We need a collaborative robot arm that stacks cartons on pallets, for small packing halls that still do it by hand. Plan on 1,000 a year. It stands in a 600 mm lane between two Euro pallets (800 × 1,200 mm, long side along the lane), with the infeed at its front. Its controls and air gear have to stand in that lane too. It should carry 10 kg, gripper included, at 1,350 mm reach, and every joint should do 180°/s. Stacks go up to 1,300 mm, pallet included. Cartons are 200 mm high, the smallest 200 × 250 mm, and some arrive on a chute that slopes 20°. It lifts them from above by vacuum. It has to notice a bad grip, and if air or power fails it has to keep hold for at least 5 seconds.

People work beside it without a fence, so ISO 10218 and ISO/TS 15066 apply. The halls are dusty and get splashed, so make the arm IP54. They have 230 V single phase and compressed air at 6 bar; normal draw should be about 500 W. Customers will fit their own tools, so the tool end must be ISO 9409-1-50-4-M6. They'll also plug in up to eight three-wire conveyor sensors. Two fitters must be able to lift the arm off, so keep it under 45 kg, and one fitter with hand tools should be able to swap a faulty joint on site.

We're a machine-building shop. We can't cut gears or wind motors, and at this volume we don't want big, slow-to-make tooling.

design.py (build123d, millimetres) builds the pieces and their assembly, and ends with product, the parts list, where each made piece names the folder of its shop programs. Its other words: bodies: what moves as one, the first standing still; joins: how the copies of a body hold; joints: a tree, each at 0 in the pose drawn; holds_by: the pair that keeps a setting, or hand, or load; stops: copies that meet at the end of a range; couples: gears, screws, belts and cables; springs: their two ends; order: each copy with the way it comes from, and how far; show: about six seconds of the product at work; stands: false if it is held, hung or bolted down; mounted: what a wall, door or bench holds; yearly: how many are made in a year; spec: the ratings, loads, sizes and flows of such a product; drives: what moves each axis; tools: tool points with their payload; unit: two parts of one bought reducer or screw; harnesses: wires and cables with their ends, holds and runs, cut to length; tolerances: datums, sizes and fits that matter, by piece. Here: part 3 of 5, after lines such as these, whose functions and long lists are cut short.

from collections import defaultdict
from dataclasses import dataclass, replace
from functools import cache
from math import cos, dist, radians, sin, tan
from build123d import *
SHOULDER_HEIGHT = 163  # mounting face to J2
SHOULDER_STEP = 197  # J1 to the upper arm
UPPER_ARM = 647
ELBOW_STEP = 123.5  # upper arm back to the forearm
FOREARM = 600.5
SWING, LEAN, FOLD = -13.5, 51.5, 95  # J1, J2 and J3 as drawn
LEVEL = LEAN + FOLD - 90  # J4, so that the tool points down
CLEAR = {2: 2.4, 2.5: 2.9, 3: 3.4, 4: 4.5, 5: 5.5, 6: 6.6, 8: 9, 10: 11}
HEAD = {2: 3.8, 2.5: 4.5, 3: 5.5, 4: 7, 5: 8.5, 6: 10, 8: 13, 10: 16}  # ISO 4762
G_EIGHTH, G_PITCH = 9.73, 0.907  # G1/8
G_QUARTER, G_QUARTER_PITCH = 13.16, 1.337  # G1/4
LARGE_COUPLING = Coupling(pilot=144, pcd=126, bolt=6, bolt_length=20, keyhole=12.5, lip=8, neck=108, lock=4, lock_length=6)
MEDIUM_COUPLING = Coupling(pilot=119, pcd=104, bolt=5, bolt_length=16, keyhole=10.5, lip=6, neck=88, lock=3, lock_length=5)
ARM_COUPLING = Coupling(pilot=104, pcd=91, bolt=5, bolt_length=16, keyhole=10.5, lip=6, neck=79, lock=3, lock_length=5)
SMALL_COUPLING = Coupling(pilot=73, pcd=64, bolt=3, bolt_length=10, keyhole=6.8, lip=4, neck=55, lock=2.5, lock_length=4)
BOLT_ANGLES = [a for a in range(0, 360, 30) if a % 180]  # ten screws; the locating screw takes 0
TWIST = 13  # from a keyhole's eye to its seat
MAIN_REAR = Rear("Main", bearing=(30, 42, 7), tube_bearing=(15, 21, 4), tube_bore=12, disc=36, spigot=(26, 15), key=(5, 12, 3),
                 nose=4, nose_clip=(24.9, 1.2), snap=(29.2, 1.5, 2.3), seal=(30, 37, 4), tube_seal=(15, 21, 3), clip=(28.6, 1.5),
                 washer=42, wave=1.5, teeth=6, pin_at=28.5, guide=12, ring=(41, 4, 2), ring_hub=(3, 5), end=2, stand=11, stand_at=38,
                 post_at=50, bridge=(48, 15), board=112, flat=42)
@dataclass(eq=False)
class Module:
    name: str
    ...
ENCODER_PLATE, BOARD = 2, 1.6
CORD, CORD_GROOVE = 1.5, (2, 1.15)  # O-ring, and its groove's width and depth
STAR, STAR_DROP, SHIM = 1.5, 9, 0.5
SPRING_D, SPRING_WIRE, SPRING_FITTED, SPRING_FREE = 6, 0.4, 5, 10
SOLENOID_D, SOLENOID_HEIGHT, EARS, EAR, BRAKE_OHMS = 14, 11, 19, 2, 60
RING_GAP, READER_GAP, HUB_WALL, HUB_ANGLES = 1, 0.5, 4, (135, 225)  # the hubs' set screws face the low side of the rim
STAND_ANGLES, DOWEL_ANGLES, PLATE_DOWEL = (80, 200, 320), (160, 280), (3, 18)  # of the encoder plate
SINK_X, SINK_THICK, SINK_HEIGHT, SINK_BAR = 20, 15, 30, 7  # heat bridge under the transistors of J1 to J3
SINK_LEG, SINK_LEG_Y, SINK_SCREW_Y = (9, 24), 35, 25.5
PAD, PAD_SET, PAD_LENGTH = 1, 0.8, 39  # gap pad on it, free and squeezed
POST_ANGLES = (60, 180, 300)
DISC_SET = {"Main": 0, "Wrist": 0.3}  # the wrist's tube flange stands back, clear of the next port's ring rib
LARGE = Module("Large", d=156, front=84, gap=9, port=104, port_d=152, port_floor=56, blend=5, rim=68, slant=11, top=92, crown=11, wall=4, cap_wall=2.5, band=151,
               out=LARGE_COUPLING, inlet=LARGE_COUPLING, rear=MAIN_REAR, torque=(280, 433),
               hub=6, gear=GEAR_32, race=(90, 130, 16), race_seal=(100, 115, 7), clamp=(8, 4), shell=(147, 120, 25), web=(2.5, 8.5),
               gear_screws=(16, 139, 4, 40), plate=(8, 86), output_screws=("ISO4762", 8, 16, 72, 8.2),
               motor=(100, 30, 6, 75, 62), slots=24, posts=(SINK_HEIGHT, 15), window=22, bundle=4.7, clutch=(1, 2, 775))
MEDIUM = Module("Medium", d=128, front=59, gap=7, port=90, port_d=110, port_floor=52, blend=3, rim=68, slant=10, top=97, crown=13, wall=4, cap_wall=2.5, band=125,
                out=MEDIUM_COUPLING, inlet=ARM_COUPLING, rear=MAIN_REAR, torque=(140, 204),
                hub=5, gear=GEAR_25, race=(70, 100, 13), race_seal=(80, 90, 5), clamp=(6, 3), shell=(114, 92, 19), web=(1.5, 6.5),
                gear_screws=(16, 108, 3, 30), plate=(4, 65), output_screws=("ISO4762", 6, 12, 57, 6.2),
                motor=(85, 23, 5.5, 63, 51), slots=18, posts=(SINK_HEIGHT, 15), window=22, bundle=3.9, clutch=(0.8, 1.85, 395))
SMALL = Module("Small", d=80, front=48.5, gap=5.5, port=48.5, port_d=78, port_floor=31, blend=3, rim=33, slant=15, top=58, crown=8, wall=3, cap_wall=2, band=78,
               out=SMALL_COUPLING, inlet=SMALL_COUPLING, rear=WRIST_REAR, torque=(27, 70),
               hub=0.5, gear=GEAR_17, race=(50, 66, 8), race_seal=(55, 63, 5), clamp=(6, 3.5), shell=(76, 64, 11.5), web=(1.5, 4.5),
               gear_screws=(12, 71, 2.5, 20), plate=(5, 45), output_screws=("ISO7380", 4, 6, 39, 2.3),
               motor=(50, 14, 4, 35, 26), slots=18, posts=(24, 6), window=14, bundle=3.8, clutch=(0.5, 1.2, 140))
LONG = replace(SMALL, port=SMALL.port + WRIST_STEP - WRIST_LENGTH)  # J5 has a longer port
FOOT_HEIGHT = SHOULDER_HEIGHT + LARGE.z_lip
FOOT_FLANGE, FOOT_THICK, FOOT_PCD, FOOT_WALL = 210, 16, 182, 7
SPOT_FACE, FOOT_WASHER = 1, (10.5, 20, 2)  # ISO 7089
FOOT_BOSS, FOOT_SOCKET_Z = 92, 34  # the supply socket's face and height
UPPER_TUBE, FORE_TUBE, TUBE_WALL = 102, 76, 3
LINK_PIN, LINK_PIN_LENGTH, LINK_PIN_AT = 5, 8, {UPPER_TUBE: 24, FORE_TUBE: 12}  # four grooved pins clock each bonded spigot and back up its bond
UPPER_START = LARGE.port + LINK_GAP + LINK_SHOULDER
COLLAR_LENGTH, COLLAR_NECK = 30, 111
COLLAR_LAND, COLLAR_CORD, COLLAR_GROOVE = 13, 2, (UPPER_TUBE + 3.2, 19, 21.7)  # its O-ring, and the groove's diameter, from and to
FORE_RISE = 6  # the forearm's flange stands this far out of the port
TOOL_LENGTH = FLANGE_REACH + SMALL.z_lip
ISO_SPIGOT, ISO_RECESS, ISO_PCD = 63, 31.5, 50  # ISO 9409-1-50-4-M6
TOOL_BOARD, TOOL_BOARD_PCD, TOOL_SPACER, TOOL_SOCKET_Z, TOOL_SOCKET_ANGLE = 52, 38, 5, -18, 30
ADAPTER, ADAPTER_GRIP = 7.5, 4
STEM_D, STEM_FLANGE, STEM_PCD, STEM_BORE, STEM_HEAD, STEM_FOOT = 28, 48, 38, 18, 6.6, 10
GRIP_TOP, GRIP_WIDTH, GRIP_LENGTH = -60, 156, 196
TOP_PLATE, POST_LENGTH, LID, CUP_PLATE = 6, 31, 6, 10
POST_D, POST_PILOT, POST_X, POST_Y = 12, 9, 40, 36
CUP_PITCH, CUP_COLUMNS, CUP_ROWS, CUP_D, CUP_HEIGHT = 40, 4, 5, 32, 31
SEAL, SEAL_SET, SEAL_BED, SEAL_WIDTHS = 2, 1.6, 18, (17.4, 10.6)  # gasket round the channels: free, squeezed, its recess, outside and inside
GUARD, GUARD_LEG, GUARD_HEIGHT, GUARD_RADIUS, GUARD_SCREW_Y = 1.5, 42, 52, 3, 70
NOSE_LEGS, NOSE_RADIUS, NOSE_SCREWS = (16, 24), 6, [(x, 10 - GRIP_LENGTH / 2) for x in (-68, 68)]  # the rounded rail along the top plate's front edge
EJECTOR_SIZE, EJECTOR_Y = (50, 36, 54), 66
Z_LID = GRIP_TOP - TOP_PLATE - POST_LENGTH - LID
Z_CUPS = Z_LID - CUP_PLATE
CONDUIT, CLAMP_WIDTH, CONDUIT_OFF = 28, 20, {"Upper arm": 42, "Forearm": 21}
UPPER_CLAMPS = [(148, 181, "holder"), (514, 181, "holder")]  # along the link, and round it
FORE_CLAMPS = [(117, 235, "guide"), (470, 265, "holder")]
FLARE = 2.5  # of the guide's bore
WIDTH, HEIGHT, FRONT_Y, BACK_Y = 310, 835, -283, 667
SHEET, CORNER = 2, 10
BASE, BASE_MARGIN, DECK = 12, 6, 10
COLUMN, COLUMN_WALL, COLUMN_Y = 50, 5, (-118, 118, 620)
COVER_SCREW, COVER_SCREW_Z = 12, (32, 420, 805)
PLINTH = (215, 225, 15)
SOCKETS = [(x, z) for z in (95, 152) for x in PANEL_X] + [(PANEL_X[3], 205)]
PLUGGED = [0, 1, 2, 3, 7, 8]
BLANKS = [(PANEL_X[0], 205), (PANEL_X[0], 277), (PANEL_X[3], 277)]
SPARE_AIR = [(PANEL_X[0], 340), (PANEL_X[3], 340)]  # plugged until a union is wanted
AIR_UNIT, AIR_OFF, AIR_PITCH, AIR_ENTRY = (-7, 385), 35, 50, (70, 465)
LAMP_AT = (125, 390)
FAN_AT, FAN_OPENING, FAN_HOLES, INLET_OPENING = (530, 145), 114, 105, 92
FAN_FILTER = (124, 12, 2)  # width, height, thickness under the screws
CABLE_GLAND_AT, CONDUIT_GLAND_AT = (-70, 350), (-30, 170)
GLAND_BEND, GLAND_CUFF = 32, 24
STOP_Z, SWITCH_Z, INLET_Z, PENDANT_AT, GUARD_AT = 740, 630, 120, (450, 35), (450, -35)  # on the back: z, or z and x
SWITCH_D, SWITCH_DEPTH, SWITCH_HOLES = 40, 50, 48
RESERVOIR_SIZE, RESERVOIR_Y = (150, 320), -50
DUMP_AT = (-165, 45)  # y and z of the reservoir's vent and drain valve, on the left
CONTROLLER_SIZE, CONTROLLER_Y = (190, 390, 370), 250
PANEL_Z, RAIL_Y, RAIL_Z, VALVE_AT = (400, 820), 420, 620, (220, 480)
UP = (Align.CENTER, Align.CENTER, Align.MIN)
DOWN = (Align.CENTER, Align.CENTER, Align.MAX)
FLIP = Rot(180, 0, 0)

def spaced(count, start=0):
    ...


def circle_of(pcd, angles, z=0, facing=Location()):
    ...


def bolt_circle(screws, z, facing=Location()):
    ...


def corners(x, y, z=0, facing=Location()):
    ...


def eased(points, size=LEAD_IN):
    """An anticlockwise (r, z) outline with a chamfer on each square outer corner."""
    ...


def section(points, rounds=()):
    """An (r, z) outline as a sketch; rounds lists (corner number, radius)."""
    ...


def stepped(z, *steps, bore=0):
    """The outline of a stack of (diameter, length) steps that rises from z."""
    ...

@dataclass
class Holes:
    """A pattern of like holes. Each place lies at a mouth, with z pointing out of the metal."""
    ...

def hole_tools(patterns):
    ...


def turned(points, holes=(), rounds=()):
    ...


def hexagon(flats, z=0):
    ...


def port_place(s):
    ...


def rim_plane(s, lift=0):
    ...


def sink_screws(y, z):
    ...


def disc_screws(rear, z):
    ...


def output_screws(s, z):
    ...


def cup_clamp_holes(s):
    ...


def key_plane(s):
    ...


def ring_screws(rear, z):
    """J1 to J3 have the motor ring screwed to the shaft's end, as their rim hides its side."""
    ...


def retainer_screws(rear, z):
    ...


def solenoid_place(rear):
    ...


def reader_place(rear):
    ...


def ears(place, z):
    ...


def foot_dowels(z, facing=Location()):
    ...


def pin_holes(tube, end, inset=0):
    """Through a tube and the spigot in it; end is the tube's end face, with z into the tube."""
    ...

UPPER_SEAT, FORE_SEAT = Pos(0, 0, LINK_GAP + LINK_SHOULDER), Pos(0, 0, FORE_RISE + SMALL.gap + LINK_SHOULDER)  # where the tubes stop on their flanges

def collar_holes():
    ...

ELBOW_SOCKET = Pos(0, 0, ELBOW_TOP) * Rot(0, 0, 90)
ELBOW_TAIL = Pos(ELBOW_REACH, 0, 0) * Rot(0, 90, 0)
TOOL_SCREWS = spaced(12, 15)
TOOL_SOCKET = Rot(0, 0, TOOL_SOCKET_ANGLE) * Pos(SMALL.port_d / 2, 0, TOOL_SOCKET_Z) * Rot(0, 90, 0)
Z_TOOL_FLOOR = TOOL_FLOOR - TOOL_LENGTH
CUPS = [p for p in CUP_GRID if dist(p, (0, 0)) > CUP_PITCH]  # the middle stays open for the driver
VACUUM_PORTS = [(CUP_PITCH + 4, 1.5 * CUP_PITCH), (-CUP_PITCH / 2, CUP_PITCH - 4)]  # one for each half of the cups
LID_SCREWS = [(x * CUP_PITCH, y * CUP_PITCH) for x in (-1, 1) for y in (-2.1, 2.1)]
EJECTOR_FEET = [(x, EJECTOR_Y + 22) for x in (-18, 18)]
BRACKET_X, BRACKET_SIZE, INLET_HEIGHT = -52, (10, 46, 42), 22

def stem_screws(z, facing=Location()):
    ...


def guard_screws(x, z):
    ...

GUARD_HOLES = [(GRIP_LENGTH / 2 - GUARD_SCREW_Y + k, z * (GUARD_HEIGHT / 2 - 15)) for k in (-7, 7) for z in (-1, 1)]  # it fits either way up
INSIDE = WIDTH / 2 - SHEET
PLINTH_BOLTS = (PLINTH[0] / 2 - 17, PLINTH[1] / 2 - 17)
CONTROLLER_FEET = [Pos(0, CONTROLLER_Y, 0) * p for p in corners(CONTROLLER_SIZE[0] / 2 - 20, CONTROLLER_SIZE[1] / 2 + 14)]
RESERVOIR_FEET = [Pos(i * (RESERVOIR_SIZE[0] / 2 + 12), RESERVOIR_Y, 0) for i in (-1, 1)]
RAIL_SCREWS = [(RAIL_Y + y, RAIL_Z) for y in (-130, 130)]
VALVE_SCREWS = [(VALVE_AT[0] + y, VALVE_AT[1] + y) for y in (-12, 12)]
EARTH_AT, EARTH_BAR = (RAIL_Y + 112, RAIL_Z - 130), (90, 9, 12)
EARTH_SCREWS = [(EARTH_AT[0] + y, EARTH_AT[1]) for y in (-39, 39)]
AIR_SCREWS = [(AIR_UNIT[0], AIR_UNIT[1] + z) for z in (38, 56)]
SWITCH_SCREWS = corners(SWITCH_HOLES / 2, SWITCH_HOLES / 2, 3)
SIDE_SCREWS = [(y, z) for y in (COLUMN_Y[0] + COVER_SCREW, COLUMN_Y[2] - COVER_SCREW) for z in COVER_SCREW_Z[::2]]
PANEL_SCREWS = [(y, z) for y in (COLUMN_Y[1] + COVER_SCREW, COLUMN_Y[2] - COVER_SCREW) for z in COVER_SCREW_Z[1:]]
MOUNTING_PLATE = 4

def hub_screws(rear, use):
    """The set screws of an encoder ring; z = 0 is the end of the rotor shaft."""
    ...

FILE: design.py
def make_band_clamp(tube):
    """A steel band with a T-bolt; the conduit holder is riveted on at +x."""
    r = tube / 2
    with BuildPart() as band:
        Cylinder(r + 0.8, CLAMP_WIDTH)
        with Locations((r, 0, 0)):
            Box(6, 12, CLAMP_WIDTH)
        with Locations((-r - 3, -13, 0), (-r - 3, 13, 0)):
            Cylinder(5, CLAMP_WIDTH)
            Cylinder(4, CLAMP_WIDTH, mode=Mode.SUBTRACT)
        with Locations(Pos(-r - 4.2, 0, 0) * Rot(90, 0, 0)):
            Cylinder(3, 56)
            with Locations((0, 0, 21)):
                Cylinder(5, 6)
        Cylinder(r, CLAMP_WIDTH, mode=Mode.SUBTRACT)
    return band.part


def make_conduit_holder(link):
    with BuildPart() as holder:
        Cylinder(CONDUIT / 2 + 3.5, CLAMP_WIDTH + 4)
        Box(CONDUIT_OFF[link] - 3, 12, CLAMP_WIDTH + 4, align=(Align.MAX, Align.CENTER, Align.CENTER))
        Hole(CONDUIT / 2)
    return holder.part


def make_forearm_conduit_guide():
    """A holder with a flared bore: the conduit slides in it as the elbow folds."""
    r, half = CONDUIT / 2, CLAMP_WIDTH / 2 + 2
    with BuildPart() as guide:
        add(make_conduit_holder("Forearm"))
        revolve(section([(0, -half), (r + FLARE, -half), (r, -3), (r, 3), (r + FLARE, half), (0, half)]), Axis.Z, mode=Mode.SUBTRACT)
    return guide.part


CLIP_BORE, CLIP_OFF = 10.5, 13


def make_cable_clip():
    with BuildPart() as clip:
        with Locations((CLIP_OFF / 2 - 3, 0, 0)):
            Box(CLIP_OFF + 6, 12, 2, align=UP)
        Hole(CLEAR[5] / 2)
        with Locations(Pos(CLIP_OFF, 0, CLIP_BORE / 2 + 2) * Rot(90, 0, 0)):
            Cylinder(CLIP_BORE / 2 + 1.5, 12)
            Cylinder(CLIP_BORE / 2 + 0.05, 12, mode=Mode.SUBTRACT)
    return clip.part


def make_gland(thread, bore, height):
    with BuildPart() as gland:
        revolve(section([(0, -DECK - 7), (thread / 2, -DECK - 7), (thread / 2, 5), (thread / 2 + 1, 5), (thread / 2 + 1, height - 4), (bore / 2 + 1.5, height), (0, height)]), Axis.Z)
        extrude(hexagon(thread + 4), 5)
        Hole(bore / 2)
    return gland.part


def make_conduit_gland():
    """An elbow, so that the conduit's slack for J1 lies low behind the shoulder."""
    with BuildPart() as gland:
        add(make_gland(32, CONDUIT, 10))
        with BuildLine(Plane.XZ):
            RadiusArc((0, 10), (GLAND_BEND, 10 + GLAND_BEND), GLAND_BEND)
            Line((GLAND_BEND, 10 + GLAND_BEND), (GLAND_BEND + GLAND_CUFF, 10 + GLAND_BEND))
        with BuildSketch(Plane.XY.offset(10)):
            Circle(CONDUIT / 2 + 3)
            Circle(CONDUIT / 2, mode=Mode.SUBTRACT)
        sweep()
    return gland.part


def make_conduit_fitting():
    with BuildPart() as fitting:
        revolve(section(stepped(-15, (25, 15), (CONDUIT + 5, GLAND_CUFF))), Axis.Z)
        extrude(hexagon(34), 5)
        revolve(section(stepped(-15, (19, 19), (CONDUIT, GLAND_CUFF))), Axis.Z, mode=Mode.SUBTRACT)
    return fitting.part


def make_main_switch():
    with BuildPart() as switch:
        with BuildSketch():
            RectangleRounded(SWITCH_HOLES + 16, SWITCH_HOLES + 16, 5)
        extrude(amount=3)
        Cylinder(SWITCH_D / 2, SWITCH_DEPTH, align=DOWN)
        revolve(section(stepped(-9.1, (12.2, 3.2), (8.1, 9))), Axis.Z, mode=Mode.SUBTRACT)
        add(hole_tools([Holes("screws", SWITCH_SCREWS, CLEAR[5], 3)]), mode=Mode.SUBTRACT)
    return switch.part


def make_main_switch_handle():
    with BuildPart() as handle:
        revolve(section(stepped(-9, (12, 3), (8, 9.1), (46, 8))), Axis.Z)
        with BuildSketch(Plane.XY.offset(11)):
            SlotOverall(45, 11, rotation=90)
        extrude(amount=16)
    return handle.part


def make_sensor_socket():
    return turned([(0, -12), (8, -12), (8, 0), (9.5, 0), (9.5, 2), (8, 2), (8, 9), (6.6, 9), (6.6, 1), (0, 1)])


def make_sensor_plug():
    return turned(eased([(0, 1), (6.5, 1), (6.5, 9), (8, 9), (8, 3), (9.5, 3), (9.5, 12), (7.5, 12), (7.5, 26), (5, 30), (5, 38), (0, 38)]))


def make_blanking_plug():
    return turned(stepped(-8, (16, 8), (21, 4)), [Holes("socket", [Pos(0, 0, 4)], 6, 2)], rounds=[(4, 2)])


def make_bulkhead_elbow():
    with BuildPart() as elbow:
        revolve(section(stepped(-18, (16, 18), (19, 5), (14, AIR_OFF - 5))), Axis.Z)
        add(Pos(0, 0, AIR_OFF) * Rot(90, 0, 0) * turned(stepped(-9, (16, 38)), rounds=[(1, 6)]))
    return elbow.part


def make_lamp():
    return turned(stepped(-45, (22, 45), (29, 14)), rounds=[(4, 8)])


def make_stop_button():
    return turned([(0, -45), (11, -45), (11, 0), (15, 0), (15, 12), (8.1, 12), (8.1, 0), (10.1, 0), (10.1, -7), (0, -7)])


def make_stop_mushroom():
    return turned(stepped(-3, (20, 3), (16, 17), (40, 12)), rounds=[(6, 8)])


def make_mains_inlet():
    return turned([(0, -22), (10, -22), (10, 0), (14, 0), (14, 14), (10, 14), (10, 2), (0, 2)])


# the air unit stands upright: x runs along its ports, y = 0 is the panel, z = 0 the ports' height
FILTER_SIDE, OIL_SIDE = Pos(-AIR_PITCH / 2, -AIR_OFF, 0), Pos(AIR_PITCH / 2, -AIR_OFF, 0)
AIR_PORTS = {"Filter bowl": (FILTER_SIDE * Pos(0, 0, -18) * FLIP, 30, 1.5), "Oil bowl": (OIL_SIDE * Pos(0, 0, -18) * FLIP, 30, 1.5),
             "Air gauge": (FILTER_SIDE * Pos(0, -20, 0) * Rot(90, 0, 0), G_EIGHTH, G_PITCH),
             "Hand valve": (FILTER_SIDE * Pos(-20, 0, 0) * Rot(0, -90, 0) * Rot(0, 0, 90), G_QUARTER, G_QUARTER_PITCH),
             "Air outlet": (OIL_SIDE * Pos(20, 0, 0) * Rot(0, 90, 0), G_QUARTER, G_QUARTER_PITCH)}  # seat, thread, pitch
AIR_THREAD, OUTLET_REACH = 7, AIR_ENTRY[0] - AIR_UNIT[0] - AIR_PITCH / 2 - 20


def make_air_unit():
    with BuildPart() as unit:
        with Locations((-AIR_PITCH / 2, -AIR_OFF, 0), (AIR_PITCH / 2, -AIR_OFF, 0)):
            Box(40, 40, 36)
        chamfer(unit.edges().filter_by(Axis.Z), 5)
        with Locations((0, -AIR_OFF, 0)):
            Box(12, 26, 26)
        Box(8, AIR_OFF, 20, align=(Align.CENTER, Align.MAX, Align.CENTER))
        with Locations((0, 0, -14)):
            Box(18, 3, 80, align=(Align.CENTER, Align.MAX, Align.MIN))  # wall bracket
        add(hole_tools([Holes("screws", [Pos(0, -3, z - AIR_UNIT[1]) * Rot(90, 0, 0) for _, z in AIR_SCREWS], CLEAR[5], 3)]), mode=Mode.SUBTRACT)
        add(Pos(-AIR_PITCH / 2, -AIR_OFF, 0) * turned(stepped(18, (34, 12), (26, 14), (19.4, 2), (20, 13))))  # regulator bonnet
        add(Pos(AIR_PITCH / 2, -AIR_OFF, 0) * turned(stepped(18, (30, 8), (14, 26)), rounds=[(4, 5)]))  # sight dome
        add([seat * turned(stepped(-AIR_THREAD - 2, (d, AIR_THREAD + 2))) for seat, d, _ in AIR_PORTS.values()], mode=Mode.SUBTRACT)
    return unit.part


def make_air_knob():
    return turned([(9.7, 44), (15, 44), (15, 82), (0, 82), (0, 59), (10, 59), (10, 46), (9.7, 46)], rounds=[(2, 3)])


def make_air_bowl(drain):
    with BuildPart() as bowl:
        revolve(section(stepped(-AIR_THREAD, (30, AIR_THREAD), (36, 74)), [(4, 12)]), Axis.Z)
        with Locations((0, 0, 37)):
            with PolarLocations(18, 4, 45):
                Box(5, 7, 42, mode=Mode.SUBTRACT)  # windows of the guard
        if drain:
            revolve(section(stepped(74, (11, 6), (8, 12))), Axis.Z)
    return bowl.part


def make_gauge():
    return turned([(0, -AIR_THREAD), (G_EIGHTH / 2, -AIR_THREAD), (G_EIGHTH / 2, 0), (7, 0), (7, 5), (19, 5), (19, 22), (17, 22), (17, 20), (0, 20)])


def make_hand_valve():
    with BuildPart() as valve:
        revolve(section(eased(stepped(-AIR_THREAD, (G_QUARTER, AIR_THREAD), (15, 8), (19, 30), (14, 8)), 0.8)), Axis.Z)
        with Locations((0, -14, 23)):
            Box(22, 12, 9)
    return valve.part


def make_air_outlet():
    with BuildPart() as elbow:
        revolve(section(stepped(-AIR_THREAD, (G_QUARTER, AIR_THREAD), (16, 6), (12, OUTLET_REACH - 6))), Axis.Z)
        add(Pos(0, 0, OUTLET_REACH) * Rot(0, -90, 0) * turned(stepped(-12, (14, 26)), rounds=[(1, 5)]))
    return elbow.part


def make_fan():
    with BuildPart() as fan:
        with BuildSketch():
            RectangleRounded(120, 120, 6)
            Circle(FAN_OPENING / 2 + 1, mode=Mode.SUBTRACT)
            with GridLocations(FAN_HOLES, FAN_HOLES, 2, 2):
                Circle(2.15, mode=Mode.SUBTRACT)
            Circle(22)
        extrude(amount=-25)
        with Locations((0, 0, -12)):
            with PolarLocations(38, 7):
                Box(36, 22, 1.5, rotation=(35, 0, 0))
        with Locations((0, 0, -24)):
            with PolarLocations(40, 4, 45):
                Box(40, 5, 2)
    return fan.part


def make_fan_filter():
    """A louvred hood with a filter mat in it; its screws sit in wells at the corners."""
    width, height, grip = FAN_FILTER
    with BuildPart() as hood:
        with BuildSketch():
            RectangleRounded(width, width, 6)
        extrude(amount=height)
        with BuildSketch(Plane.XY.offset(height)):
            with GridLocations(0, 10, 1, 9):
                SlotOverall(86, 5)
        extrude(amount=-4, mode=Mode.SUBTRACT)
        wells = Holes("screws", corners(FAN_HOLES / 2, FAN_HOLES / 2, height), CLEAR[4], height, counterbore=(HEAD[4] + 2, height - grip))
        add(hole_tools([wells]), mode=Mode.SUBTRACT)
    return hood.part


def make_controller():
    width, depth, height = CONTROLLER_SIZE
    with BuildPart() as case:
        Box(width, depth, height, align=UP)
        fillet(case.edges().filter_by(Axis.Z), 6)
        Box(width - 14, depth + 50, 3, align=UP)
        with Locations(*[Pos(0, -CONTROLLER_Y, 3) * p for p in CONTROLLER_FEET]):
            Hole(CLEAR[6] / 2, 3)
    return case.part


DRAIN, DRAIN_LENGTH = Rot(0, 0, 250) * Pos(RESERVOIR_SIZE[0] / 2 - 1, 0, 10) * Rot(0, 90, 0), 15
DUMP_BLOCK = (22, 22, 42)
DUMP_HANDLE = Pos(DUMP_BLOCK[0] / 2, 0, 36) * Rot(0, 90, 0)


def make_dump_valve():
    """Its gauge stands on the reservoir's side of the ball; air and water leave downward through a silencer."""
    with BuildPart() as valve:
        Cylinder(8, 18, align=DOWN)
        extrude(hexagon(21), 5)
        with Locations((0, 0, 5)):
            Box(*DUMP_BLOCK, align=UP)
        add(Pos(0, -DUMP_BLOCK[1] / 2, 19) * Rot(90, 0, 0) * turned(stepped(0, (10, 4), (26, 11))))
        add(DUMP_HANDLE * FLIP * turned(stepped(DUMP_BLOCK[0], (14, 5), (11, 13))))
        add(DUMP_HANDLE * turned(stepped(-7.1, (8.2, 2.2), (5.1, 5))), mode=Mode.SUBTRACT)
    return valve.part


def make_dump_valve_handle():
    with BuildPart() as handle:
        revolve(section(stepped(-7, (8, 2), (5, 5.1), (14, 5))), Axis.Z)
        with BuildSketch(Plane.XY.offset(5)):
            SlotOverall(36, 7, rotation=90)
        extrude(amount=8)
    return handle.part


def make_reservoir():
    """Its head carries the inlet's non-return valve, the outlet and a pressure switch; the drain leaves at its floor."""
    d, height = RESERVOIR_SIZE
    with BuildPart() as vessel:
        revolve(section(stepped(0, (d, height)), [(2, 45)]), Axis.Z)
        Box(d + 44, 40, 3, align=UP)
        with Locations(DRAIN):
            Cylinder(6.5, DRAIN_LENGTH, align=UP)
        with Locations((0, 0, height)):
            Box(30, 60, 30, align=UP)
            Cylinder(11, 60, align=UP)
        with Locations(*[Pos(0, -RESERVOIR_Y, 3) * p for p in RESERVOIR_FEET]):
            Hole(CLEAR[6] / 2, 3)
    return vessel.part


def make_din_rail():
    """EN 60715, 35 x 7.5."""
    with BuildPart() as rail:
        with BuildSketch(Plane.YZ):
            half = [(13.5, 0), (13.5, 6.5), (17.5, 6.5), (17.5, 7.5), (12.5, 7.5), (12.5, 1)]
            Polygon(*half, *[(-y, z) for y, z in half[::-1]], align=None)
        extrude(amount=140, both=True)
        with Locations(*[(y - RAIL_Y, 0, 1) for y, _ in RAIL_SCREWS]):
            Hole(CLEAR[4] / 2, 1)
    return rail.part


def make_rail_unit(width, height, depth):
    """A case whose foot hooks behind the rail's lips."""
    with BuildPart() as case:
        with Locations((0, 0, 4)):
            Box(width, height, depth, align=UP)
            Box(width, 34, 3, align=UP, mode=Mode.SUBTRACT)
        with Locations((0, 0, 6.5)):
            Box(width, 35, 1, align=UP, mode=Mode.SUBTRACT)
    return case.part


# ================================================================ where the pieces stand, and the order in which they get there
MOUNT = Pos(0, 0, HEIGHT + PLINTH[2]) * Rot(0, 0, 90)
FOOT_SOCKET = MOUNT * Pos(0, 0, FOOT_HEIGHT)
J1 = Pos(0, 0, HEIGHT + PLINTH[2] + SHOULDER_HEIGHT) * Rot(0, 0, SWING)

J2 = J1 * port_place(LARGE) * Pos(0, 0, SHOULDER_STEP - LARGE.port) * Rot(0, 0, LEAN)
J3 = J2 * Pos(UPPER_ARM, 0, 0) * Rot(0, 0, 180)
ELBOW = J2 * Pos(UPPER_ARM, 0, -ELBOW_STEP) * Rot(0, 0, FOLD)
J4 = ELBOW * Pos(FOREARM, 0, 0) * Rot(0, 180, 0)
J5 = J4 * Pos(0, 0, SMALL.z_lip) * Rot(0, 0, LEVEL) * port_place(LONG).inverse()
J6 = J5 * Pos(0, 0, SMALL.z_lip) * Rot(0, 0, 90) * port_place(SMALL).inverse()
TOOL = J6 * Pos(0, 0, SMALL.z_lip) * Rot(0, 0, -SWING)
GRIPPER = TOOL * Pos(0, 0, -TOOL_LENGTH) * Rot(0, 0, -90)
ALONG_X = Rot(0, 90, 0) * Rot(0, 0, 90)  # a sketch's x and y become y and z
PANEL = Pos(COLUMN - INSIDE + MOUNTING_PLATE, 0, 0) * ALONG_X  # the mounting plate's face
CONTROLLER, RESERVOIR = Pos(0, CONTROLLER_Y, BASE), Pos(0, RESERVOIR_Y, BASE)
CONDUIT_GLAND = Pos(*CONDUIT_GLAND_AT, HEIGHT) * Rot(0, 0, 140)
AIR = Pos(AIR_UNIT[0], FRONT_Y, AIR_UNIT[1])
EJECTOR = GRIPPER * Pos(0, EJECTOR_Y, GRIP_TOP)
CONDUIT_END = EJECTOR * Pos(BRACKET_X - BRACKET_SIZE[0] / 2, 0, INLET_HEIGHT) * Rot(0, -90, 0)
FAN, AIR_INLET = Pos(INSIDE, *FAN_AT) * ALONG_X, Pos(-INSIDE, *FAN_AT) * Rot(0, 0, 180) * ALONG_X
DUMP = Pos(-WIDTH / 2, *DUMP_AT) * Rot(0, -90, 0)
STUDS = {"frame": Pos(-110, 495, BASE), "frame front": Pos(20, -150, BASE), "front": Pos(20, FRONT_Y + SHEET, 50) * Rot(-90, 0, 0), "back": Pos(0, BACK_Y - SHEET, 260) * Rot(90, 0, 0),
         "left": Pos(-INSIDE, 500, 300) * Rot(0, 90, 0), "right": Pos(INSIDE, 480, 300) * Rot(0, -90, 0)}  # for the earth wires
RAIL_UNITS = {"Breaker": (95, (36, 82, 68)), "Power supply": (40, (40, 90, 100)), "Terminal module": (-55, (120, 80, 45))}  # place on the rail, size
CLIPS = [Pos(COLUMN - INSIDE, y + side * COVER_SCREW, COVER_SCREW_Z[level]) * ALONG_X * Rot(0, 0, turn) for y, side, level, turn in zip(COLUMN_Y, (-1, -1, 1), (1, 2, 1), (0, -90, 0))]
VALVE_SIZE = (50, 100, 24)


def make_air_valve():
    with BuildPart() as valve:
        Box(*VALVE_SIZE, align=UP)
        with Locations(*[(y - VALVE_AT[0], z - VALVE_AT[1], VALVE_SIZE[2]) for y, z in VALVE_SCREWS]):
            Hole(CLEAR[4] / 2)
    return valve.part


@dataclass
class Joint:
    n: int
    size: Module
    at: Location
    socket: Location  # the lip that its output flange sits in
    case: str  # the body of its housing
    driven: str  # the body of its output


JOINTS = [Joint(1, LARGE, J1, FOOT_SOCKET, "shoulder", "pedestal"), Joint(2, LARGE, J2, J1 * port_place(LARGE), "upper arm", "shoulder"),
          Joint(3, MEDIUM, J3, ELBOW * ELBOW_SOCKET, "upper arm", "forearm"), Joint(4, SMALL, J4, J5 * port_place(LONG), "forearm", "wrist 1"),
          Joint(5, LONG, J5, J6 * port_place(SMALL), "wrist 1", "wrist 2"), Joint(6, SMALL, J6, TOOL, "wrist 2", "tool")]
LINKS = ["pedestal", "shoulder", "upper arm", "forearm", "wrist 1", "wrist 2", "tool"]
SCREW_NAMES = {"ISO4762": "Cap screw", "ISO10644": "Hexagon screw", "ISO7380": "Button screw", "ISO10642": "Countersunk screw", "ISO4026": "Set screw"}
places, bodies, joins, screw_sizes, studs = defaultdict(list), defaultdict(list), [], {}, {}


def point(frame, *xyz):
    return [round(v, 3) for v in (frame * Pos(*xyz or (0, 0, 0))).position]


def way(frame, *xyz):
    return [round(v, 6) for v in (frame * Pos(*xyz or (0, 0, 1))).position - frame.position]


def copy(piece, body, place):
    places[piece].append(place)
    bodies[body].append(f"{piece}-{len(places[piece])}")
    return bodies[body][-1]


def put(names, frame, travel):
    """A step of the order: the copies come in along the frame's z, from below if travel is negative."""
    return {"put": [names] if isinstance(names, str) else names, "from": way(frame, 0, 0, 1 if travel > 0 else -1), "travel": abs(travel)}


def screws(standard, m, length, body, seats, frame=Location()):
    """The steps that drive in a pattern of screws, one step for each direction. All those of arm and gripper go in with medium thread locker."""
    piece, steps = f"{SCREW_NAMES[standard]} M{m}x{length}", {}
    screw_sizes[piece] = (standard, m, length)
    for seat in seats:
        steps.setdefault(tuple(way(frame * seat)), put([], frame * seat, length + 12))["put"].append(copy(piece, body, frame * seat))
    return list(steps.values())


def bayonet(group, socket, sense, travel=60):
    """Screw heads through the keyholes, then a short twist; sense is 1 if the group carries the flange, -1 if the screws."""
    return {**put("@" + group, socket, sense * travel), "turn": {"at": point(socket), "axis": way(socket), "angle": -sense * TWIST}}


def coupling_screws(c, body, socket, rise=0):
    # they stand one turn loose until the flange is twisted home, and are then tightened from the side with an open-jaw torque wrench
    return screws("ISO10644", c.bolt, c.bolt_length + rise, body, [Rot(0, 0, a) * Pos(c.pcd / 2, 0, rise) * Rot(0, 0, 30) for a in BOLT_ANGLES], socket)


def locating_screw(c, body, socket):
    return screws("ISO4026", c.lock, c.lock_length, body, [Pos(c.pilot / 2 - c.lock_reach + c.lock_length, 0, -c.lip / 2) * Rot(0, 90, 0)], socket)


def seal(s, body, socket):
    return [{"put": [copy(f"{s.name} sliding ring", body, socket)], "in_place": "opened"}, {"put": [copy(f"{s.name} band", body, socket)], "in_place": "opened"}]


def bearing(name, inner_body, outer_body, place):
    return [copy(f"{name} inner ring", inner_body, place), copy(f"{name} outer ring", outer_body, place)]


def build_module(j):
    """One joint, built on the bench."""
    s, rear, size, spin, brake = j.size, j.size.rear, j.size.name, f"J{j.n} rotor", f"J{j.n} brake pin"
    level = lambda z: j.at * Pos(0, 0, z)
    front = lambda names: put(names, j.at, -s.d - 60)
    back = lambda names: put(names, j.at, 70)

    j.housing = copy("Long wrist housing" if s is LONG else f"{size} housing", j.case, j.at)
    j.stator, j.rotor = copy(f"{size} stator", j.case, level(s.z_stack)), copy(f"{size} rotor", spin, level(s.z_stack))
    shaft, key = copy(f"{size} rotor shaft", spin, j.at), copy(f"{rear.name} key", spin, j.at * key_plane(s).location)
    fore = bearing(f"{rear.name} rotor bearing", spin, j.case, level(s.z_bearing))
    aft = bearing(f"{rear.name} rotor bearing", spin, j.case, level(s.z_wall))
    steady = bearing(f"{rear.name} tube bearing", j.driven, spin, level(s.z_end - rear.tube_bearing[2]))

    # the gear: the output on its crossed roller bearing, the flexspline in it, and the circular spline in mesh
    out, g = j.socket * Pos(0, 0, -s.z_lip), s.gear
    hub, race = copy(f"{size} gear output", j.driven, out), bearing(f"{size} output bearing", j.driven, j.case, level(s.z_race))
    j.mesh = cam, cup = [copy(f"{size} wave generator", spin, j.at), copy(f"{size} flexspline", j.driven, out)]
    gear = [{"put": [hub]}, front(race), back(copy(f"{size} gear housing", j.case, j.at)), back(copy(f"{size} friction shim", j.driven, out)), back(cup),
            back(copy(f"{size} flexspline clamp", j.driven, out)), *screws("ISO4762", *g.boss_screws[2:], j.driven, cup_clamp_holes(s)[0].places, out),
            back(copy(f"{size} circular spline", j.case, j.at))]

    # the front bearing is fixed both ways, in its plate and on the shaft; the rear one floats on its wave washer
    shield, lip, tube_lip = copy(f"{size} bearing plate", j.case, level(s.z_gear)), copy(f"{rear.name} shaft seal", j.case, level(s.z_gear)), copy(f"{rear.name} tube seal", spin, level(s.z_tip))
    fixed = [{"put": [shield]}, back(fore), back(copy(f"{rear.name} bearing retainer", j.case, level(s.z_retainer))),
             *screws("ISO10642", 2.5, 6, j.case, retainer_screws(rear, s.z_shoulder), j.at)]
    # the tube bearing is pressed in first, by its outer ring, while the bare shaft stands on the anvil
    unit = [{"put": [shaft]}, back(steady), put(j.rotor, j.at, 90), back(aft), front(tube_lip), {"group": f"J{j.n} bearing plate", "steps": fixed}, front(f"@J{j.n} bearing plate"),
            front(copy(f"{rear.name} snap ring", spin, level(s.z_bearing - rear.snap[1]))), front(lip), put(key, j.at * key_plane(s).location, 20), front(cam),
            front(copy(f"{rear.name} nose circlip", spin, level(s.z_cam - rear.nose_clip[1]))), front(copy(f"{size} O-ring", j.case, level(s.z_gear + CORD_GROOVE[1] / 2))),
            {"group": f"J{j.n} gear", "steps": gear}, front(f"@J{j.n} gear"), *screws("ISO4762", *g.screws[2:], j.case, bolt_circle(g.screws, s.z_gear + s.plate[0]), j.at)]

    # gear and rotor go into the housing as one unit; the same screws hold it and clamp its bearing
    clamp, race_lip = copy(f"{size} clamp ring", j.case, j.at), copy(f"{size} output seal", j.case, level(s.race_seal[2] - s.front) * FLIP)
    guide = copy(f"{rear.name} brake bush", j.case, level(s.z_deck) * solenoid_place(rear))
    dowels = [copy("Encoder dowel", j.case, j.at * p) for p in circle_of(2 * rear.stand_at, DOWEL_ANGLES, s.z_plate - PLATE_DOWEL[1])]
    steps = [{"put": [j.housing]}, back([guide, *dowels]), front(j.stator), front(copy(f"{rear.name} preload washer", j.case, level(s.z_wall + rear.bearing[2]))),
             {"group": f"J{j.n} gear and rotor", "steps": unit}, front(f"@J{j.n} gear and rotor"), front(clamp), front(race_lip),
             *screws("ISO4762", *s.gear_screws[2:], j.case, bolt_circle(s.gear_screws, s.z_race - s.clamp[1], FLIP), j.at)]

    # output flange and cable tube; they, the clamp ring and the circular spline are bedded in flange sealant, which shuts the gear's grease in
    # the tube is pressed home against a sleeve that backs its bearing's inner ring from the open rear
    face = j.socket * Pos(0, 0, -s.out.lip)
    disc, tube, j.bush = copy(f"{rear.name} tube flange", j.driven, face), copy(f"{size} cable tube", j.driven, face), copy(f"{size} cable bush", j.driven, face)
    steps += [put(copy(f"{size} output flange", j.driven, j.socket), j.at, -30), *screws(*s.output_screws[:3], j.driven, output_screws(s, s.output_screws[4]), face),
              {"group": f"J{j.n} cable tube", "steps": [{"put": [tube]}, put(disc, j.at, -20), put(j.bush, j.at, -20)]}, front(f"@J{j.n} cable tube"),
              *screws("ISO10642", 2.5, 6, j.driven, disc_screws(rear, DISC_SET[rear.name]), face)]

    # brake star, held by friction between two circlips; the shims are picked to set its slip at 370, 185 and 45 N m of output: over the holding torque, under the gear's peak
    low, high, j.clutch = s.z_star - rear.wave - SHIM, s.z_star + STAR, {}
    for piece, z in (("circlip", low - rear.clip[1]), ("shim", low), ("brake washer", low + SHIM), ("brake star", s.z_star), ("shim", high), ("circlip", high + SHIM)):
        j.clutch[piece] = copy(f"{size if piece == 'brake washer' else rear.name} {piece}", f"J{j.n} brake star" if piece == "brake star" else spin, level(z))
        steps.append(back(j.clutch[piece]))

    # encoder rings on the rotor shaft and the cable tube; they unscrew for work on brake and gear
    steps += [back(copy(f"{rear.name} motor encoder ring", spin, level(s.z_end))), *screws("ISO10642", 2, 6, spin, ring_screws(rear, rear.ring[2]), level(s.z_end))]
    set_screws = lambda use, body: screws("ISO4026", rear.ring_hub[0], HUB_WALL, body, hub_screws(rear, use).places, level(s.z_end))
    steps += [*set_screws("motor", spin), back(copy(f"{rear.name} output encoder ring", j.driven, level(s.z_end))), *set_screws("output", j.driven)]

    # encoder plate with solenoid and read head, on standoffs and dowels of its own
    posts = lambda length, r, angles, z: back([copy(f"Standoff M3x{length}", j.case, j.at * Rot(0, 0, a) * Pos(r, 0, z) * Rot(0, 0, 30)) for a in angles])
    lift = level(s.z_plate) * solenoid_place(rear)
    j.lift, j.solenoid = lift, [copy("Brake solenoid", j.case, lift), copy("Brake plunger", brake, lift)]
    j.spring, j.reader = copy("Brake spring", j.case, lift * Pos(0, 0, -SPRING_FITTED)), copy(f"{rear.name} read head", j.case, level(s.z_plate) * reader_place(rear))
    j.board, j.grommet = copy(f"{rear.name} drive board", j.case, level(s.z_board)), copy(f"{size} grommet", j.case, level(s.z_board))
    j.plate = copy(f"{rear.name} encoder plate", j.case, level(s.z_plate - ENCODER_PLATE))
    steps += [posts(rear.stand, rear.stand_at, STAND_ANGLES, s.z_deck), back(j.plate), *screws("ISO4762", 3, 6, j.case, circle_of(2 * rear.stand_at, STAND_ANGLES, s.z_plate), j.at),
              {"group": f"J{j.n} brake", "steps": [{"put": j.solenoid}, put(j.spring, j.at, -20), put(copy("Brake pin", brake, lift), j.at, -20)]},
              back(f"@J{j.n} brake"), back(j.reader), *screws("ISO4762", 2, 4, j.case, ears(solenoid_place(rear), EAR) + ears(reader_place(rear), EAR), level(s.z_plate))]

    # the drive board; on J1 to J3 its transistors are screwed down on the heat bridge
    board = [posts(s.posts[0], rear.post_at, POST_ANGLES, s.z_deck), back(j.board)]
    if rear is MAIN_REAR:
        sink = copy("Heat bridge", j.case, level(s.z_deck) * Pos(SINK_X - SINK_THICK / 2, 0) * ALONG_X)
        pad = copy("Gap pad", j.case, level(s.z_board - PAD_SET) * Pos(SINK_X, 0))
        joins.append([pad, sink, "glue"])
        board = [back(sink), *screws("ISO4762", 3, 30, j.case, sink_screws(SINK_LEG_Y, s.z_deck + SINK_LEG[1]), j.at), back(pad),
                 *board, *screws("ISO4762", 3, 6, j.case, sink_screws(SINK_SCREW_Y, s.z_board + BOARD), j.at)]
    steps += [*board, back(j.grommet), posts(s.posts[1], rear.post_at, POST_ANGLES, s.z_board + BOARD), *coupling_screws(s.inlet, j.case, j.at * port_place(s), FORE_RISE * (j.n == 4))]
    joins.extend([[j.stator, j.housing, "glue"], [j.rotor, shaft, "glue"], [disc, tube, "glue"], [j.grommet, j.board, "snap"]])
    joins.extend([*pair, "press"] for pair in ((fore[0], shaft), (aft[0], shaft), (steady[1], shaft), (steady[0], tube), (j.bush, tube), (cam, shaft), (lip, shield), (tube_lip, shaft),
                                               (race[0], hub), (race_lip, clamp), (guide, j.housing), *[(dowel, j.housing) for dowel in dowels]))
    return {"group": f"J{j.n}", "steps": steps}


def close_module(j):
    s = j.size
    return [put(copy(f"{s.name} cap gasket", j.case, j.at * rim_plane(s).location), j.at, 70), put(copy(f"{s.name} cap", j.case, j.at), j.at, 70),
            *screws("ISO4762", 3, 6, j.case, circle_of(2 * s.rear.post_at, POST_ANGLES, s.z_boss + s.cap_wall), j.at)]


def link_pins(piece, body, tube, diameter, end):
    """Driven in flush while the adhesive is wet."""
    seats = pin_holes(diameter, end).places
    pins = [copy(piece, body, seat * Pos(0, 0, -LINK_PIN_LENGTH - 0.1)) for seat in seats]
    joins.extend([pin, tube, "press"] for pin in pins)
    return [put(pin, seat, 20) for pin, seat in zip(pins, seats)]


def build_upper_arm():
    body = "upper arm"
    tube = copy("Upper arm tube", body, J2 * Pos(UPPER_START, 0, 0) * ALONG_X)
    steps = [{"put": [tube]}]
    for end, s, socket in (("Shoulder", LARGE, J2 * port_place(LARGE)), ("Elbow", MEDIUM, J3 * port_place(MEDIUM))):
        flange = copy(f"{end} end flange", body, socket)
        joins.append([flange, tube, "glue"])
        collar = [{"put": [copy(f"{end} collar", body, socket)]}, {"put": [copy("Collar O-ring", body, socket * Pos(0, 0, sum(COLLAR_GROOVE[1:]) / 2))], "in_place": "opened"}]
        # the collar waits further up the tube until the coupling screws under it are tight
        steps += [{"group": f"{end} collar", "steps": collar}, put(f"@{end} collar", socket, -40), put(flange, socket, -70),
                  *link_pins("Upper arm pin", body, tube, UPPER_TUBE, socket * UPPER_SEAT), put(copy(f"{s.name} port gasket", body, socket), socket, -20)]
    return {"group": body, "steps": steps}


def collar_screws(socket):
    return screws("ISO4026", 4, 4, "upper arm", [p * Pos(0, 0, 4 - (COLLAR_NECK - UPPER_TUBE) / 2) for p in collar_holes()[0].places], socket)


def build_forearm():
    body = "forearm"
    elbow, tube, flange = copy("Elbow", body, ELBOW), copy("Forearm tube", body, ELBOW * ELBOW_TAIL), copy("Forearm flange", body, J4 * port_place(SMALL))
    joins.extend([[tube, elbow, "glue"], [flange, tube, "glue"]])
    pins = [step for end in (ELBOW * ELBOW_TAIL, J4 * port_place(SMALL) * FORE_SEAT) for step in link_pins("Forearm pin", body, tube, FORE_TUBE, end)]
    return {"group": body, "steps": [{"put": [elbow]}, put(tube, ELBOW * ELBOW_TAIL, 50), put(flange, ELBOW * ELBOW_TAIL, 50), *pins,
                                     put(copy("Small port gasket", body, J4 * port_place(SMALL)), ELBOW * ELBOW_TAIL, 20), *coupling_screws(MEDIUM_COUPLING, body, JOINTS[2].socket)]}


def build_tool_end():
    body, board, side = "tool", Z_TOOL_FLOOR + TOOL_SPACER, TOOL * TOOL_SOCKET * Pos(0, 0, -1)
    return {"group": "tool end", "steps": [
        {"put": [copy("Tool flange", body, TOOL)]}, put([copy("Board spacer", body, TOOL * p) for p in circle_of(TOOL_BOARD_PCD, (90, 270), Z_TOOL_FLOOR)], TOOL, 30),
        put(copy("Tool board", body, TOOL * Pos(0, 0, board)), TOOL, 30), *screws("ISO4762", 2.5, 12, body, circle_of(TOOL_BOARD_PCD, (90, 270), board + BOARD), TOOL),
        put(copy("Tool socket", body, side), side, 20), put(copy("Tool socket cap", body, side), side, 20), put(copy("Tool ring", body, TOOL), TOOL, 30),
        *screws("ISO10642", 2.5, 12, body, circle_of(SMALL_COUPLING.pcd, TOOL_SCREWS, -SMALL_COUPLING.lip - 0.1), TOOL), *coupling_screws(SMALL_COUPLING, body, TOOL)]}


def build_gripper():
    """Built and leak-tested on the bench, and then screwed to its adapter as one unit."""
    body, z_top = "tool", GRIP_TOP - TOP_PLATE
    part = lambda piece, place=Location(): copy(piece, body, GRIPPER * place)
    bolts = lambda standard, m, length, seats: screws(standard, m, length, body, seats, GRIPPER)
    adapter, dowel = part("Gripper adapter"), part("Tool dowel", Pos(0, ISO_PCD / 2, -7))
    joins.append([dowel, adapter, "press"])
    head = [{"put": [part("Top plate", Pos(0, 0, z_top))]}, put(part("Conduit bracket", Pos(BRACKET_X - BRACKET_SIZE[0] / 2, EJECTOR_Y, GRIP_TOP) * ALONG_X), GRIPPER, 20),
            *bolts("ISO4762", 5, 12, [Pos(BRACKET_X, EJECTOR_Y + y, z_top) * FLIP for y in (-16, 16)]),
            put(copy("Conduit fitting", body, CONDUIT_END), CONDUIT_END, 30), put(copy("Lock nut M25", body, CONDUIT_END * Pos(0, 0, -BRACKET_SIZE[0]) * FLIP), CONDUIT_END, -10),
            put(copy("Ejector", body, EJECTOR), GRIPPER, 20), *bolts("ISO4762", 4, 8, [Pos(*p, GRIP_TOP + 4) for p in EJECTOR_FEET]),
            put([part("Hose grommet", Pos(*p, z_top)) for p in VACUUM_PORTS], GRIPPER, 20)]
    joins.extend([f"Hose grommet-{k}", "Top plate-1", "snap"] for k in (1, 2))
    manifold = [{"put": [part("Cup plate", Pos(0, 0, Z_CUPS))]}, put([part("Manifold gasket", Pos(0, 0, Z_LID - SEAL_SET) * Rot(0, 0, a)) for a in (0, 180)], GRIPPER, 20),
                put(part("Manifold lid", Pos(0, 0, Z_LID)), GRIPPER, 20),
                *bolts("ISO4762", 5, 12, [Pos(*p, Z_LID + LID) for p in LID_SCREWS]), put([part("Vacuum fitting", Pos(*p, Z_LID + LID)) for p in VACUUM_PORTS], GRIPPER, 20),
                put([part("Suction cup", Pos(*p, Z_CUPS)) for p in CUPS], GRIPPER, -20), put([part("Gripper post", p) for p in corners(POST_X, POST_Y, Z_LID + LID)], GRIPPER, 30)]
    steps = [*head, put(part("Gripper stem"), GRIPPER, 70), *bolts("ISO4762", 5, 16, circle_of(STEM_PCD, spaced(4, 45), z_top, FLIP)),
             {"group": "manifold", "steps": manifold}, put("@manifold", GRIPPER, -40), *bolts("ISO4762", 6, 50, corners(POST_X, POST_Y, GRIP_TOP))]
    middle = Z_CUPS + 4.5 - GUARD_HOLES[0][1]
    for turn in (Location(), Rot(0, 0, 180)):
        side = turn * Pos(GRIP_WIDTH / 2, 0, Z_CUPS) * ALONG_X
        guards = [turn * Pos(0, 0, middle) * flip * Pos(GRIP_WIDTH / 2 + GUARD, GRIP_LENGTH / 2, 0) for flip in (Location(), FLIP)]
        steps += [put(part("Side guard", side), GRIPPER * side, 20), put([part("Corner guard", p) for p in guards], GRIPPER * side, 60)]
    nose = Location(Plane((0, -GRIP_LENGTH / 2 - NOSE_RADIUS, GRIP_TOP), x_dir=(0, 0, 1), z_dir=(1, 0, 0)))
    steps += [*bolts("ISO7380", 3, 8, guard_screws(GRIP_WIDTH / 2 + 2 * GUARD, Z_CUPS + 4.5)), put(part("Front rail", nose), GRIPPER, 20),
              *bolts("ISO4762", 4, 8, [Pos(*p, GRIP_TOP + GUARD) for p in NOSE_SCREWS])]
    return [{"group": "adapter", "steps": [{"put": [adapter]}, put(dowel, GRIPPER, 20)]}, put("@adapter", GRIPPER, -20),
            *bolts("ISO7380", 6, 10, circle_of(ISO_PCD, spaced(4, 45), -ADAPTER_GRIP, FLIP)), {"group": "gripper", "steps": steps}, put("@gripper", GRIPPER, -30),
            {**bolts("ISO4762", 4, 12, stem_screws(-ADAPTER - STEM_HEAD, FLIP))[0], "travel": CUP_HEIGHT - Z_CUPS}]


def on_front(x, z):
    return Pos(x, FRONT_Y, z) * Rot(90, 0, 0)


def on_back(z, x=0):
    return Pos(x, BACK_Y, z) * Rot(-90, 0, 0)


def weld_stud(name, sheet):
    """Welded on before the powder coat, and masked."""
    studs[name] = copy("Earth stud", "pedestal", STUDS[name])
    joins.append([studs[name], sheet, "weld"])
    return put(studs[name], STUDS[name], 20)


def build_pedestal():
    body, floor = "pedestal", Location()
    part = lambda piece, place=floor: copy(piece, body, place)
    bolts = lambda standard, m, length, seats, frame=floor: screws(standard, m, length, body, seats, frame)
    fitting = lambda piece, nut, seats, wall=SHEET: [put([part(piece, p) for p in seats], seats[0], 60), put([part(nut, p * Pos(0, 0, -wall) * FLIP) for p in seats], seats[0], -50)]
    cover_screws = lambda y: bolts("ISO7380", 5, 8, [Pos(i * WIDTH / 2, y, z) * Rot(0, 90 * i, 0) for i in (1, -1) for z in COVER_SCREW_Z[::2]])

    base, deck = part("Base plate"), part("Deck", Pos(0, 0, HEIGHT - DECK))
    columns = [part("Column", Pos(i * (INSIDE - COLUMN / 2), y, BASE)) for i in (-1, 1) for y in COLUMN_Y]
    joins.extend([column, end, "weld"] for column in columns for end in (base, deck))  # MAG fillets on the three inner sides
    plinth, dowels = part("Plinth", Pos(0, 0, HEIGHT)), [part("Foot dowel", MOUNT * p) for p in foot_dowels(-12)]
    joins.extend([dowel, plinth, "press"] for dowel in dowels)
    steps = [{"put": [base]}, put(columns, floor, 30), put(deck, floor, 30), weld_stud("frame", base), weld_stud("frame front", base), put(plinth, floor, 30),
             *bolts("ISO4762", 10, 16, corners(*PLINTH_BOLTS, HEIGHT + PLINTH[2] - 10)), put(dowels, floor, 30)]

    # electrics and valve on the mounting plate, the controller on the base
    steps += [put(part("Mounting plate", PANEL * Pos(0, 0, -MOUNTING_PLATE)), Rot(-90, 0, 0), 600), *bolts("ISO7380", 5, 10, [Pos(*p) for p in PANEL_SCREWS], PANEL),
              put(part("DIN rail", PANEL * Pos(RAIL_Y, RAIL_Z)), PANEL, 300), *bolts("ISO4762", 4, 6, [Pos(*p, 1) for p in RAIL_SCREWS], PANEL)]
    for piece, (y, _) in RAIL_UNITS.items():
        steps.append(put(part(piece, PANEL * Pos(RAIL_Y + y, RAIL_Z)), PANEL, 300))
        joins.append([f"{piece}-1", "DIN rail-1", "snap"])
    steps += [put(part("Earth bar", PANEL * Pos(*EARTH_AT)), PANEL, 30), *bolts("ISO4762", 4, 16, [Pos(*p, EARTH_BAR[2]) for p in EARTH_SCREWS], PANEL),
              put(part("Air valve", PANEL * Pos(*VALVE_AT)), PANEL, 300),
              *bolts("ISO4762", 4, 30, [Pos(*p, VALVE_SIZE[2]) for p in VALVE_SCREWS], PANEL),
              put([part("Cable clip", p) for p in CLIPS], PANEL, 20), *bolts("ISO7380", 5, 8, [p * Pos(0, 0, 2) for p in CLIPS]),
              put(part("Controller", CONTROLLER), Rot(-90, 0, 0), 700), *bolts("ISO4762", 6, 12, CONTROLLER_FEET, Pos(0, 0, BASE + 3)),
              {"put": [part("Air reservoir", RESERVOIR)], "path": [[0, 0, 20], [0, -350, 0]]}, *bolts("ISO4762", 6, 12, RESERVOIR_FEET, Pos(0, 0, BASE + 3)),
              *fitting("Status lamp", "Lock nut M22", [Pos(*LAMP_AT, HEIGHT)], DECK), *fitting("Cable gland", "Lock nut M20", [Pos(*CABLE_GLAND_AT, HEIGHT)], DECK),
              *fitting("Conduit gland", "Lock nut M32", [CONDUIT_GLAND], DECK)]

    # front cover with its sockets and the air unit
    panel = on_front(0, 0)
    unit = [{"put": [part("Air unit", AIR), part("Air unit knob", AIR * FILTER_SIDE)]}, *[put(part(piece, AIR * seat), AIR * seat, 20) for piece, (seat, *_) in AIR_PORTS.items()]]
    joins.append(["Air unit knob-1", "Air unit-1", "snap"])
    front = [{"put": [part("Front cover", Pos(0, FRONT_Y, 0))]}, weld_stud("front", "Front cover-1")]
    for piece, points in (("Sensor socket", SOCKETS), ("Blanking plug", BLANKS + SPARE_AIR), ("Bulkhead elbow", [AIR_ENTRY])):
        front += fitting(piece, "Lock nut M16", [on_front(*p) for p in points])
    front += [put([part("Dump valve", DUMP), copy("Dump valve handle", "dump handle", DUMP * DUMP_HANDLE)], DUMP, 30), put(part("Lock nut M16", DUMP * Pos(0, 0, -SHEET) * FLIP), DUMP, -30),
              {"group": "air unit", "steps": unit}, put("@air unit", panel, 40), *bolts("ISO7380", 5, 12, [on_front(*p) * Pos(0, 0, 3) for p in AIR_SCREWS]),
              put([part("Nut M5", on_front(*p) * Pos(0, 0, -SHEET) * FLIP) for p in AIR_SCREWS], panel, -20)]
    stop, switch, pendant, guard = on_back(STOP_Z), on_back(SWITCH_Z), on_back(*PENDANT_AT), on_back(*GUARD_AT)
    back = [{"put": [part("Back cover", Pos(0, BACK_Y, 0) * Rot(0, 0, 180))]}, weld_stud("back", "Back cover-1"),
            *fitting("Mains inlet", "Lock nut M20", [on_back(INLET_Z)]), *fitting("Pendant socket", "Lock nut M20", [pendant]), *fitting("Safety socket", "Lock nut M16", [guard]),
            put([part("Main switch", switch), copy("Main switch handle", "switch handle", switch)], switch, 70), *bolts("ISO7380", 5, 12, SWITCH_SCREWS, switch),
            put([part("Nut M5", switch * p * Pos(0, 0, -3 - SHEET) * FLIP) for p in SWITCH_SCREWS], switch, -60),
            put([part("Stop button", stop), copy("Stop mushroom", "stop mushroom", stop)], stop, 60), put(part("Lock nut M22", stop * Pos(0, 0, -SHEET) * FLIP), stop, -50)]
    return steps + [{"group": "front", "steps": front}, put("@front", panel, 200), *cover_screws(COLUMN_Y[0] - COVER_SCREW),
                    {"group": "back", "steps": back}, put("@back", panel, -100), *cover_screws(COLUMN_Y[2] + COVER_SCREW),
                    put([part("Sensor plug", on_front(*SOCKETS[k])) for k in PLUGGED], panel, 30), put([part("Pendant plug", pendant), part("Safety plug", guard)], stop, 30)]


def close_pedestal():
    body, left = "pedestal", Pos(-WIDTH / 2, 0, 0) * ALONG_X
    side_screws = lambda i: screws("ISO7380", 5, 8, body, [Pos(i * WIDTH / 2, y, z) * Rot(0, 90 * i, 0) for y, z in SIDE_SCREWS])
    fan_filter = lambda at, length, depth: [put(copy("Fan filter", body, at * Pos(0, 0, SHEET)), at, 20),
                                            *screws("ISO7380", 4, length, body, corners(FAN_HOLES / 2, FAN_HOLES / 2, SHEET + FAN_FILTER[2]), at),
                                            put([copy("Nut M4", body, at * p) for p in corners(FAN_HOLES / 2, FAN_HOLES / 2, -depth, FLIP)], at, -20)]
    right = [{"put": [copy("Right panel", body, Pos(INSIDE, 0, 0) * ALONG_X)]}, weld_stud("right", "Right panel-1"),
             put(copy("Fan", body, FAN), FAN, -30), *fan_filter(FAN, 35, 25)]
    inlet = [{"put": [copy("Left panel", body, left)]}, weld_stud("left", "Left panel-1"), *fan_filter(AIR_INLET, 10, 0)]
    # once the cabinet is anchored, silicone shuts the outside seams between covers, deck and base
    return [{"group": "left side", "steps": inlet}, put("@left side", left, -30), *side_screws(-1),
            {"group": "right side", "steps": right}, put("@right side", FAN, 50), *side_screws(1)]

def build_arm():
    j1, j2, j3, j4, j5, j6 = JOINTS
    shoulder, elbow, wrist = J2 * port_place(LARGE), J3 * port_place(MEDIUM), J4 * port_place(SMALL)
    finish = lambda j: [*locating_screw(j.size.out, j.driven, j.socket), *seal(j.size, j.driven, j.socket)]
    seats = [MOUNT * p for p in circle_of(FOOT_PCD, spaced(4, 45), FOOT_THICK - SPOT_FACE)]
    steps = [put(copy("Foot", "pedestal", MOUNT), MOUNT, 30), put([copy("Foot washer", "pedestal", p) for p in seats], MOUNT, 20),
             *screws("ISO4762", 10, 30, "pedestal", seats, Pos(0, 0, FOOT_WASHER[2])),
             put(copy("Supply socket", "pedestal", SUPPLY), SUPPLY, 30), put(copy("Supply plug", "pedestal", SUPPLY), SUPPLY, 30),
             *coupling_screws(LARGE_COUPLING, "pedestal", FOOT_SOCKET),
             build_module(j1), bayonet("J1", j1.socket, 1), *finish(j1), build_module(j2), bayonet("J2", j2.socket, 1), *finish(j2),
             build_upper_arm(), bayonet("upper arm", shoulder, 1), *locating_screw(LARGE_COUPLING, j2.case, shoulder), *collar_screws(shoulder),
             build_module(j3), bayonet("J3", elbow, -1), *locating_screw(ARM_COUPLING, j3.case, elbow), *collar_screws(elbow),
             build_forearm(), bayonet("forearm", j3.socket, -1), *finish(j3),
             build_module(j4), bayonet("J4", wrist, -1), *locating_screw(SMALL_COUPLING, j4.case, wrist), *seal(SMALL, j4.case, wrist * Pos(0, 0, FORE_RISE)),
             build_module(j5), bayonet("J5", j4.socket, -1), *finish(j4), build_module(j6), bayonet("J6", j5.socket, -1), *finish(j5),
             build_tool_end(), bayonet("tool end", j6.socket, -1), *finish(j6)]
    return steps + [step for j in JOINTS for step in close_module(j)]


def build_dress():
    steps = []
    for link, body, frame, tube, clamps in (("Upper arm", "upper arm", J2, UPPER_TUBE, UPPER_CLAMPS), ("Forearm", "forearm", ELBOW, FORE_TUBE, FORE_CLAMPS)):
        for x, angle, kind in clamps:
            place = frame * Pos(x, 0, 0) * ALONG_X * Rot(0, 0, angle)
            band, holder = copy(f"{link} {kind} clamp", body, place), copy(f"{link} conduit {kind}", body, place * Pos(tube / 2 + CONDUIT_OFF[link], 0, 0))
            joins.append([band, f"{link} tube-1", "clamp"])
            steps += [{"put": [band], "in_place": "opened"}, put(holder, place * Rot(0, 90, 0), 30)]  # the holder comes riveted to its band
    return steps


SUPPLY = MOUNT * Pos(FOOT_BOSS, 0, FOOT_SOCKET_Z) * Rot(0, 90, 0)
order = [*build_pedestal(), *build_arm(), *build_gripper(), *build_dress(), *close_pedestal()]
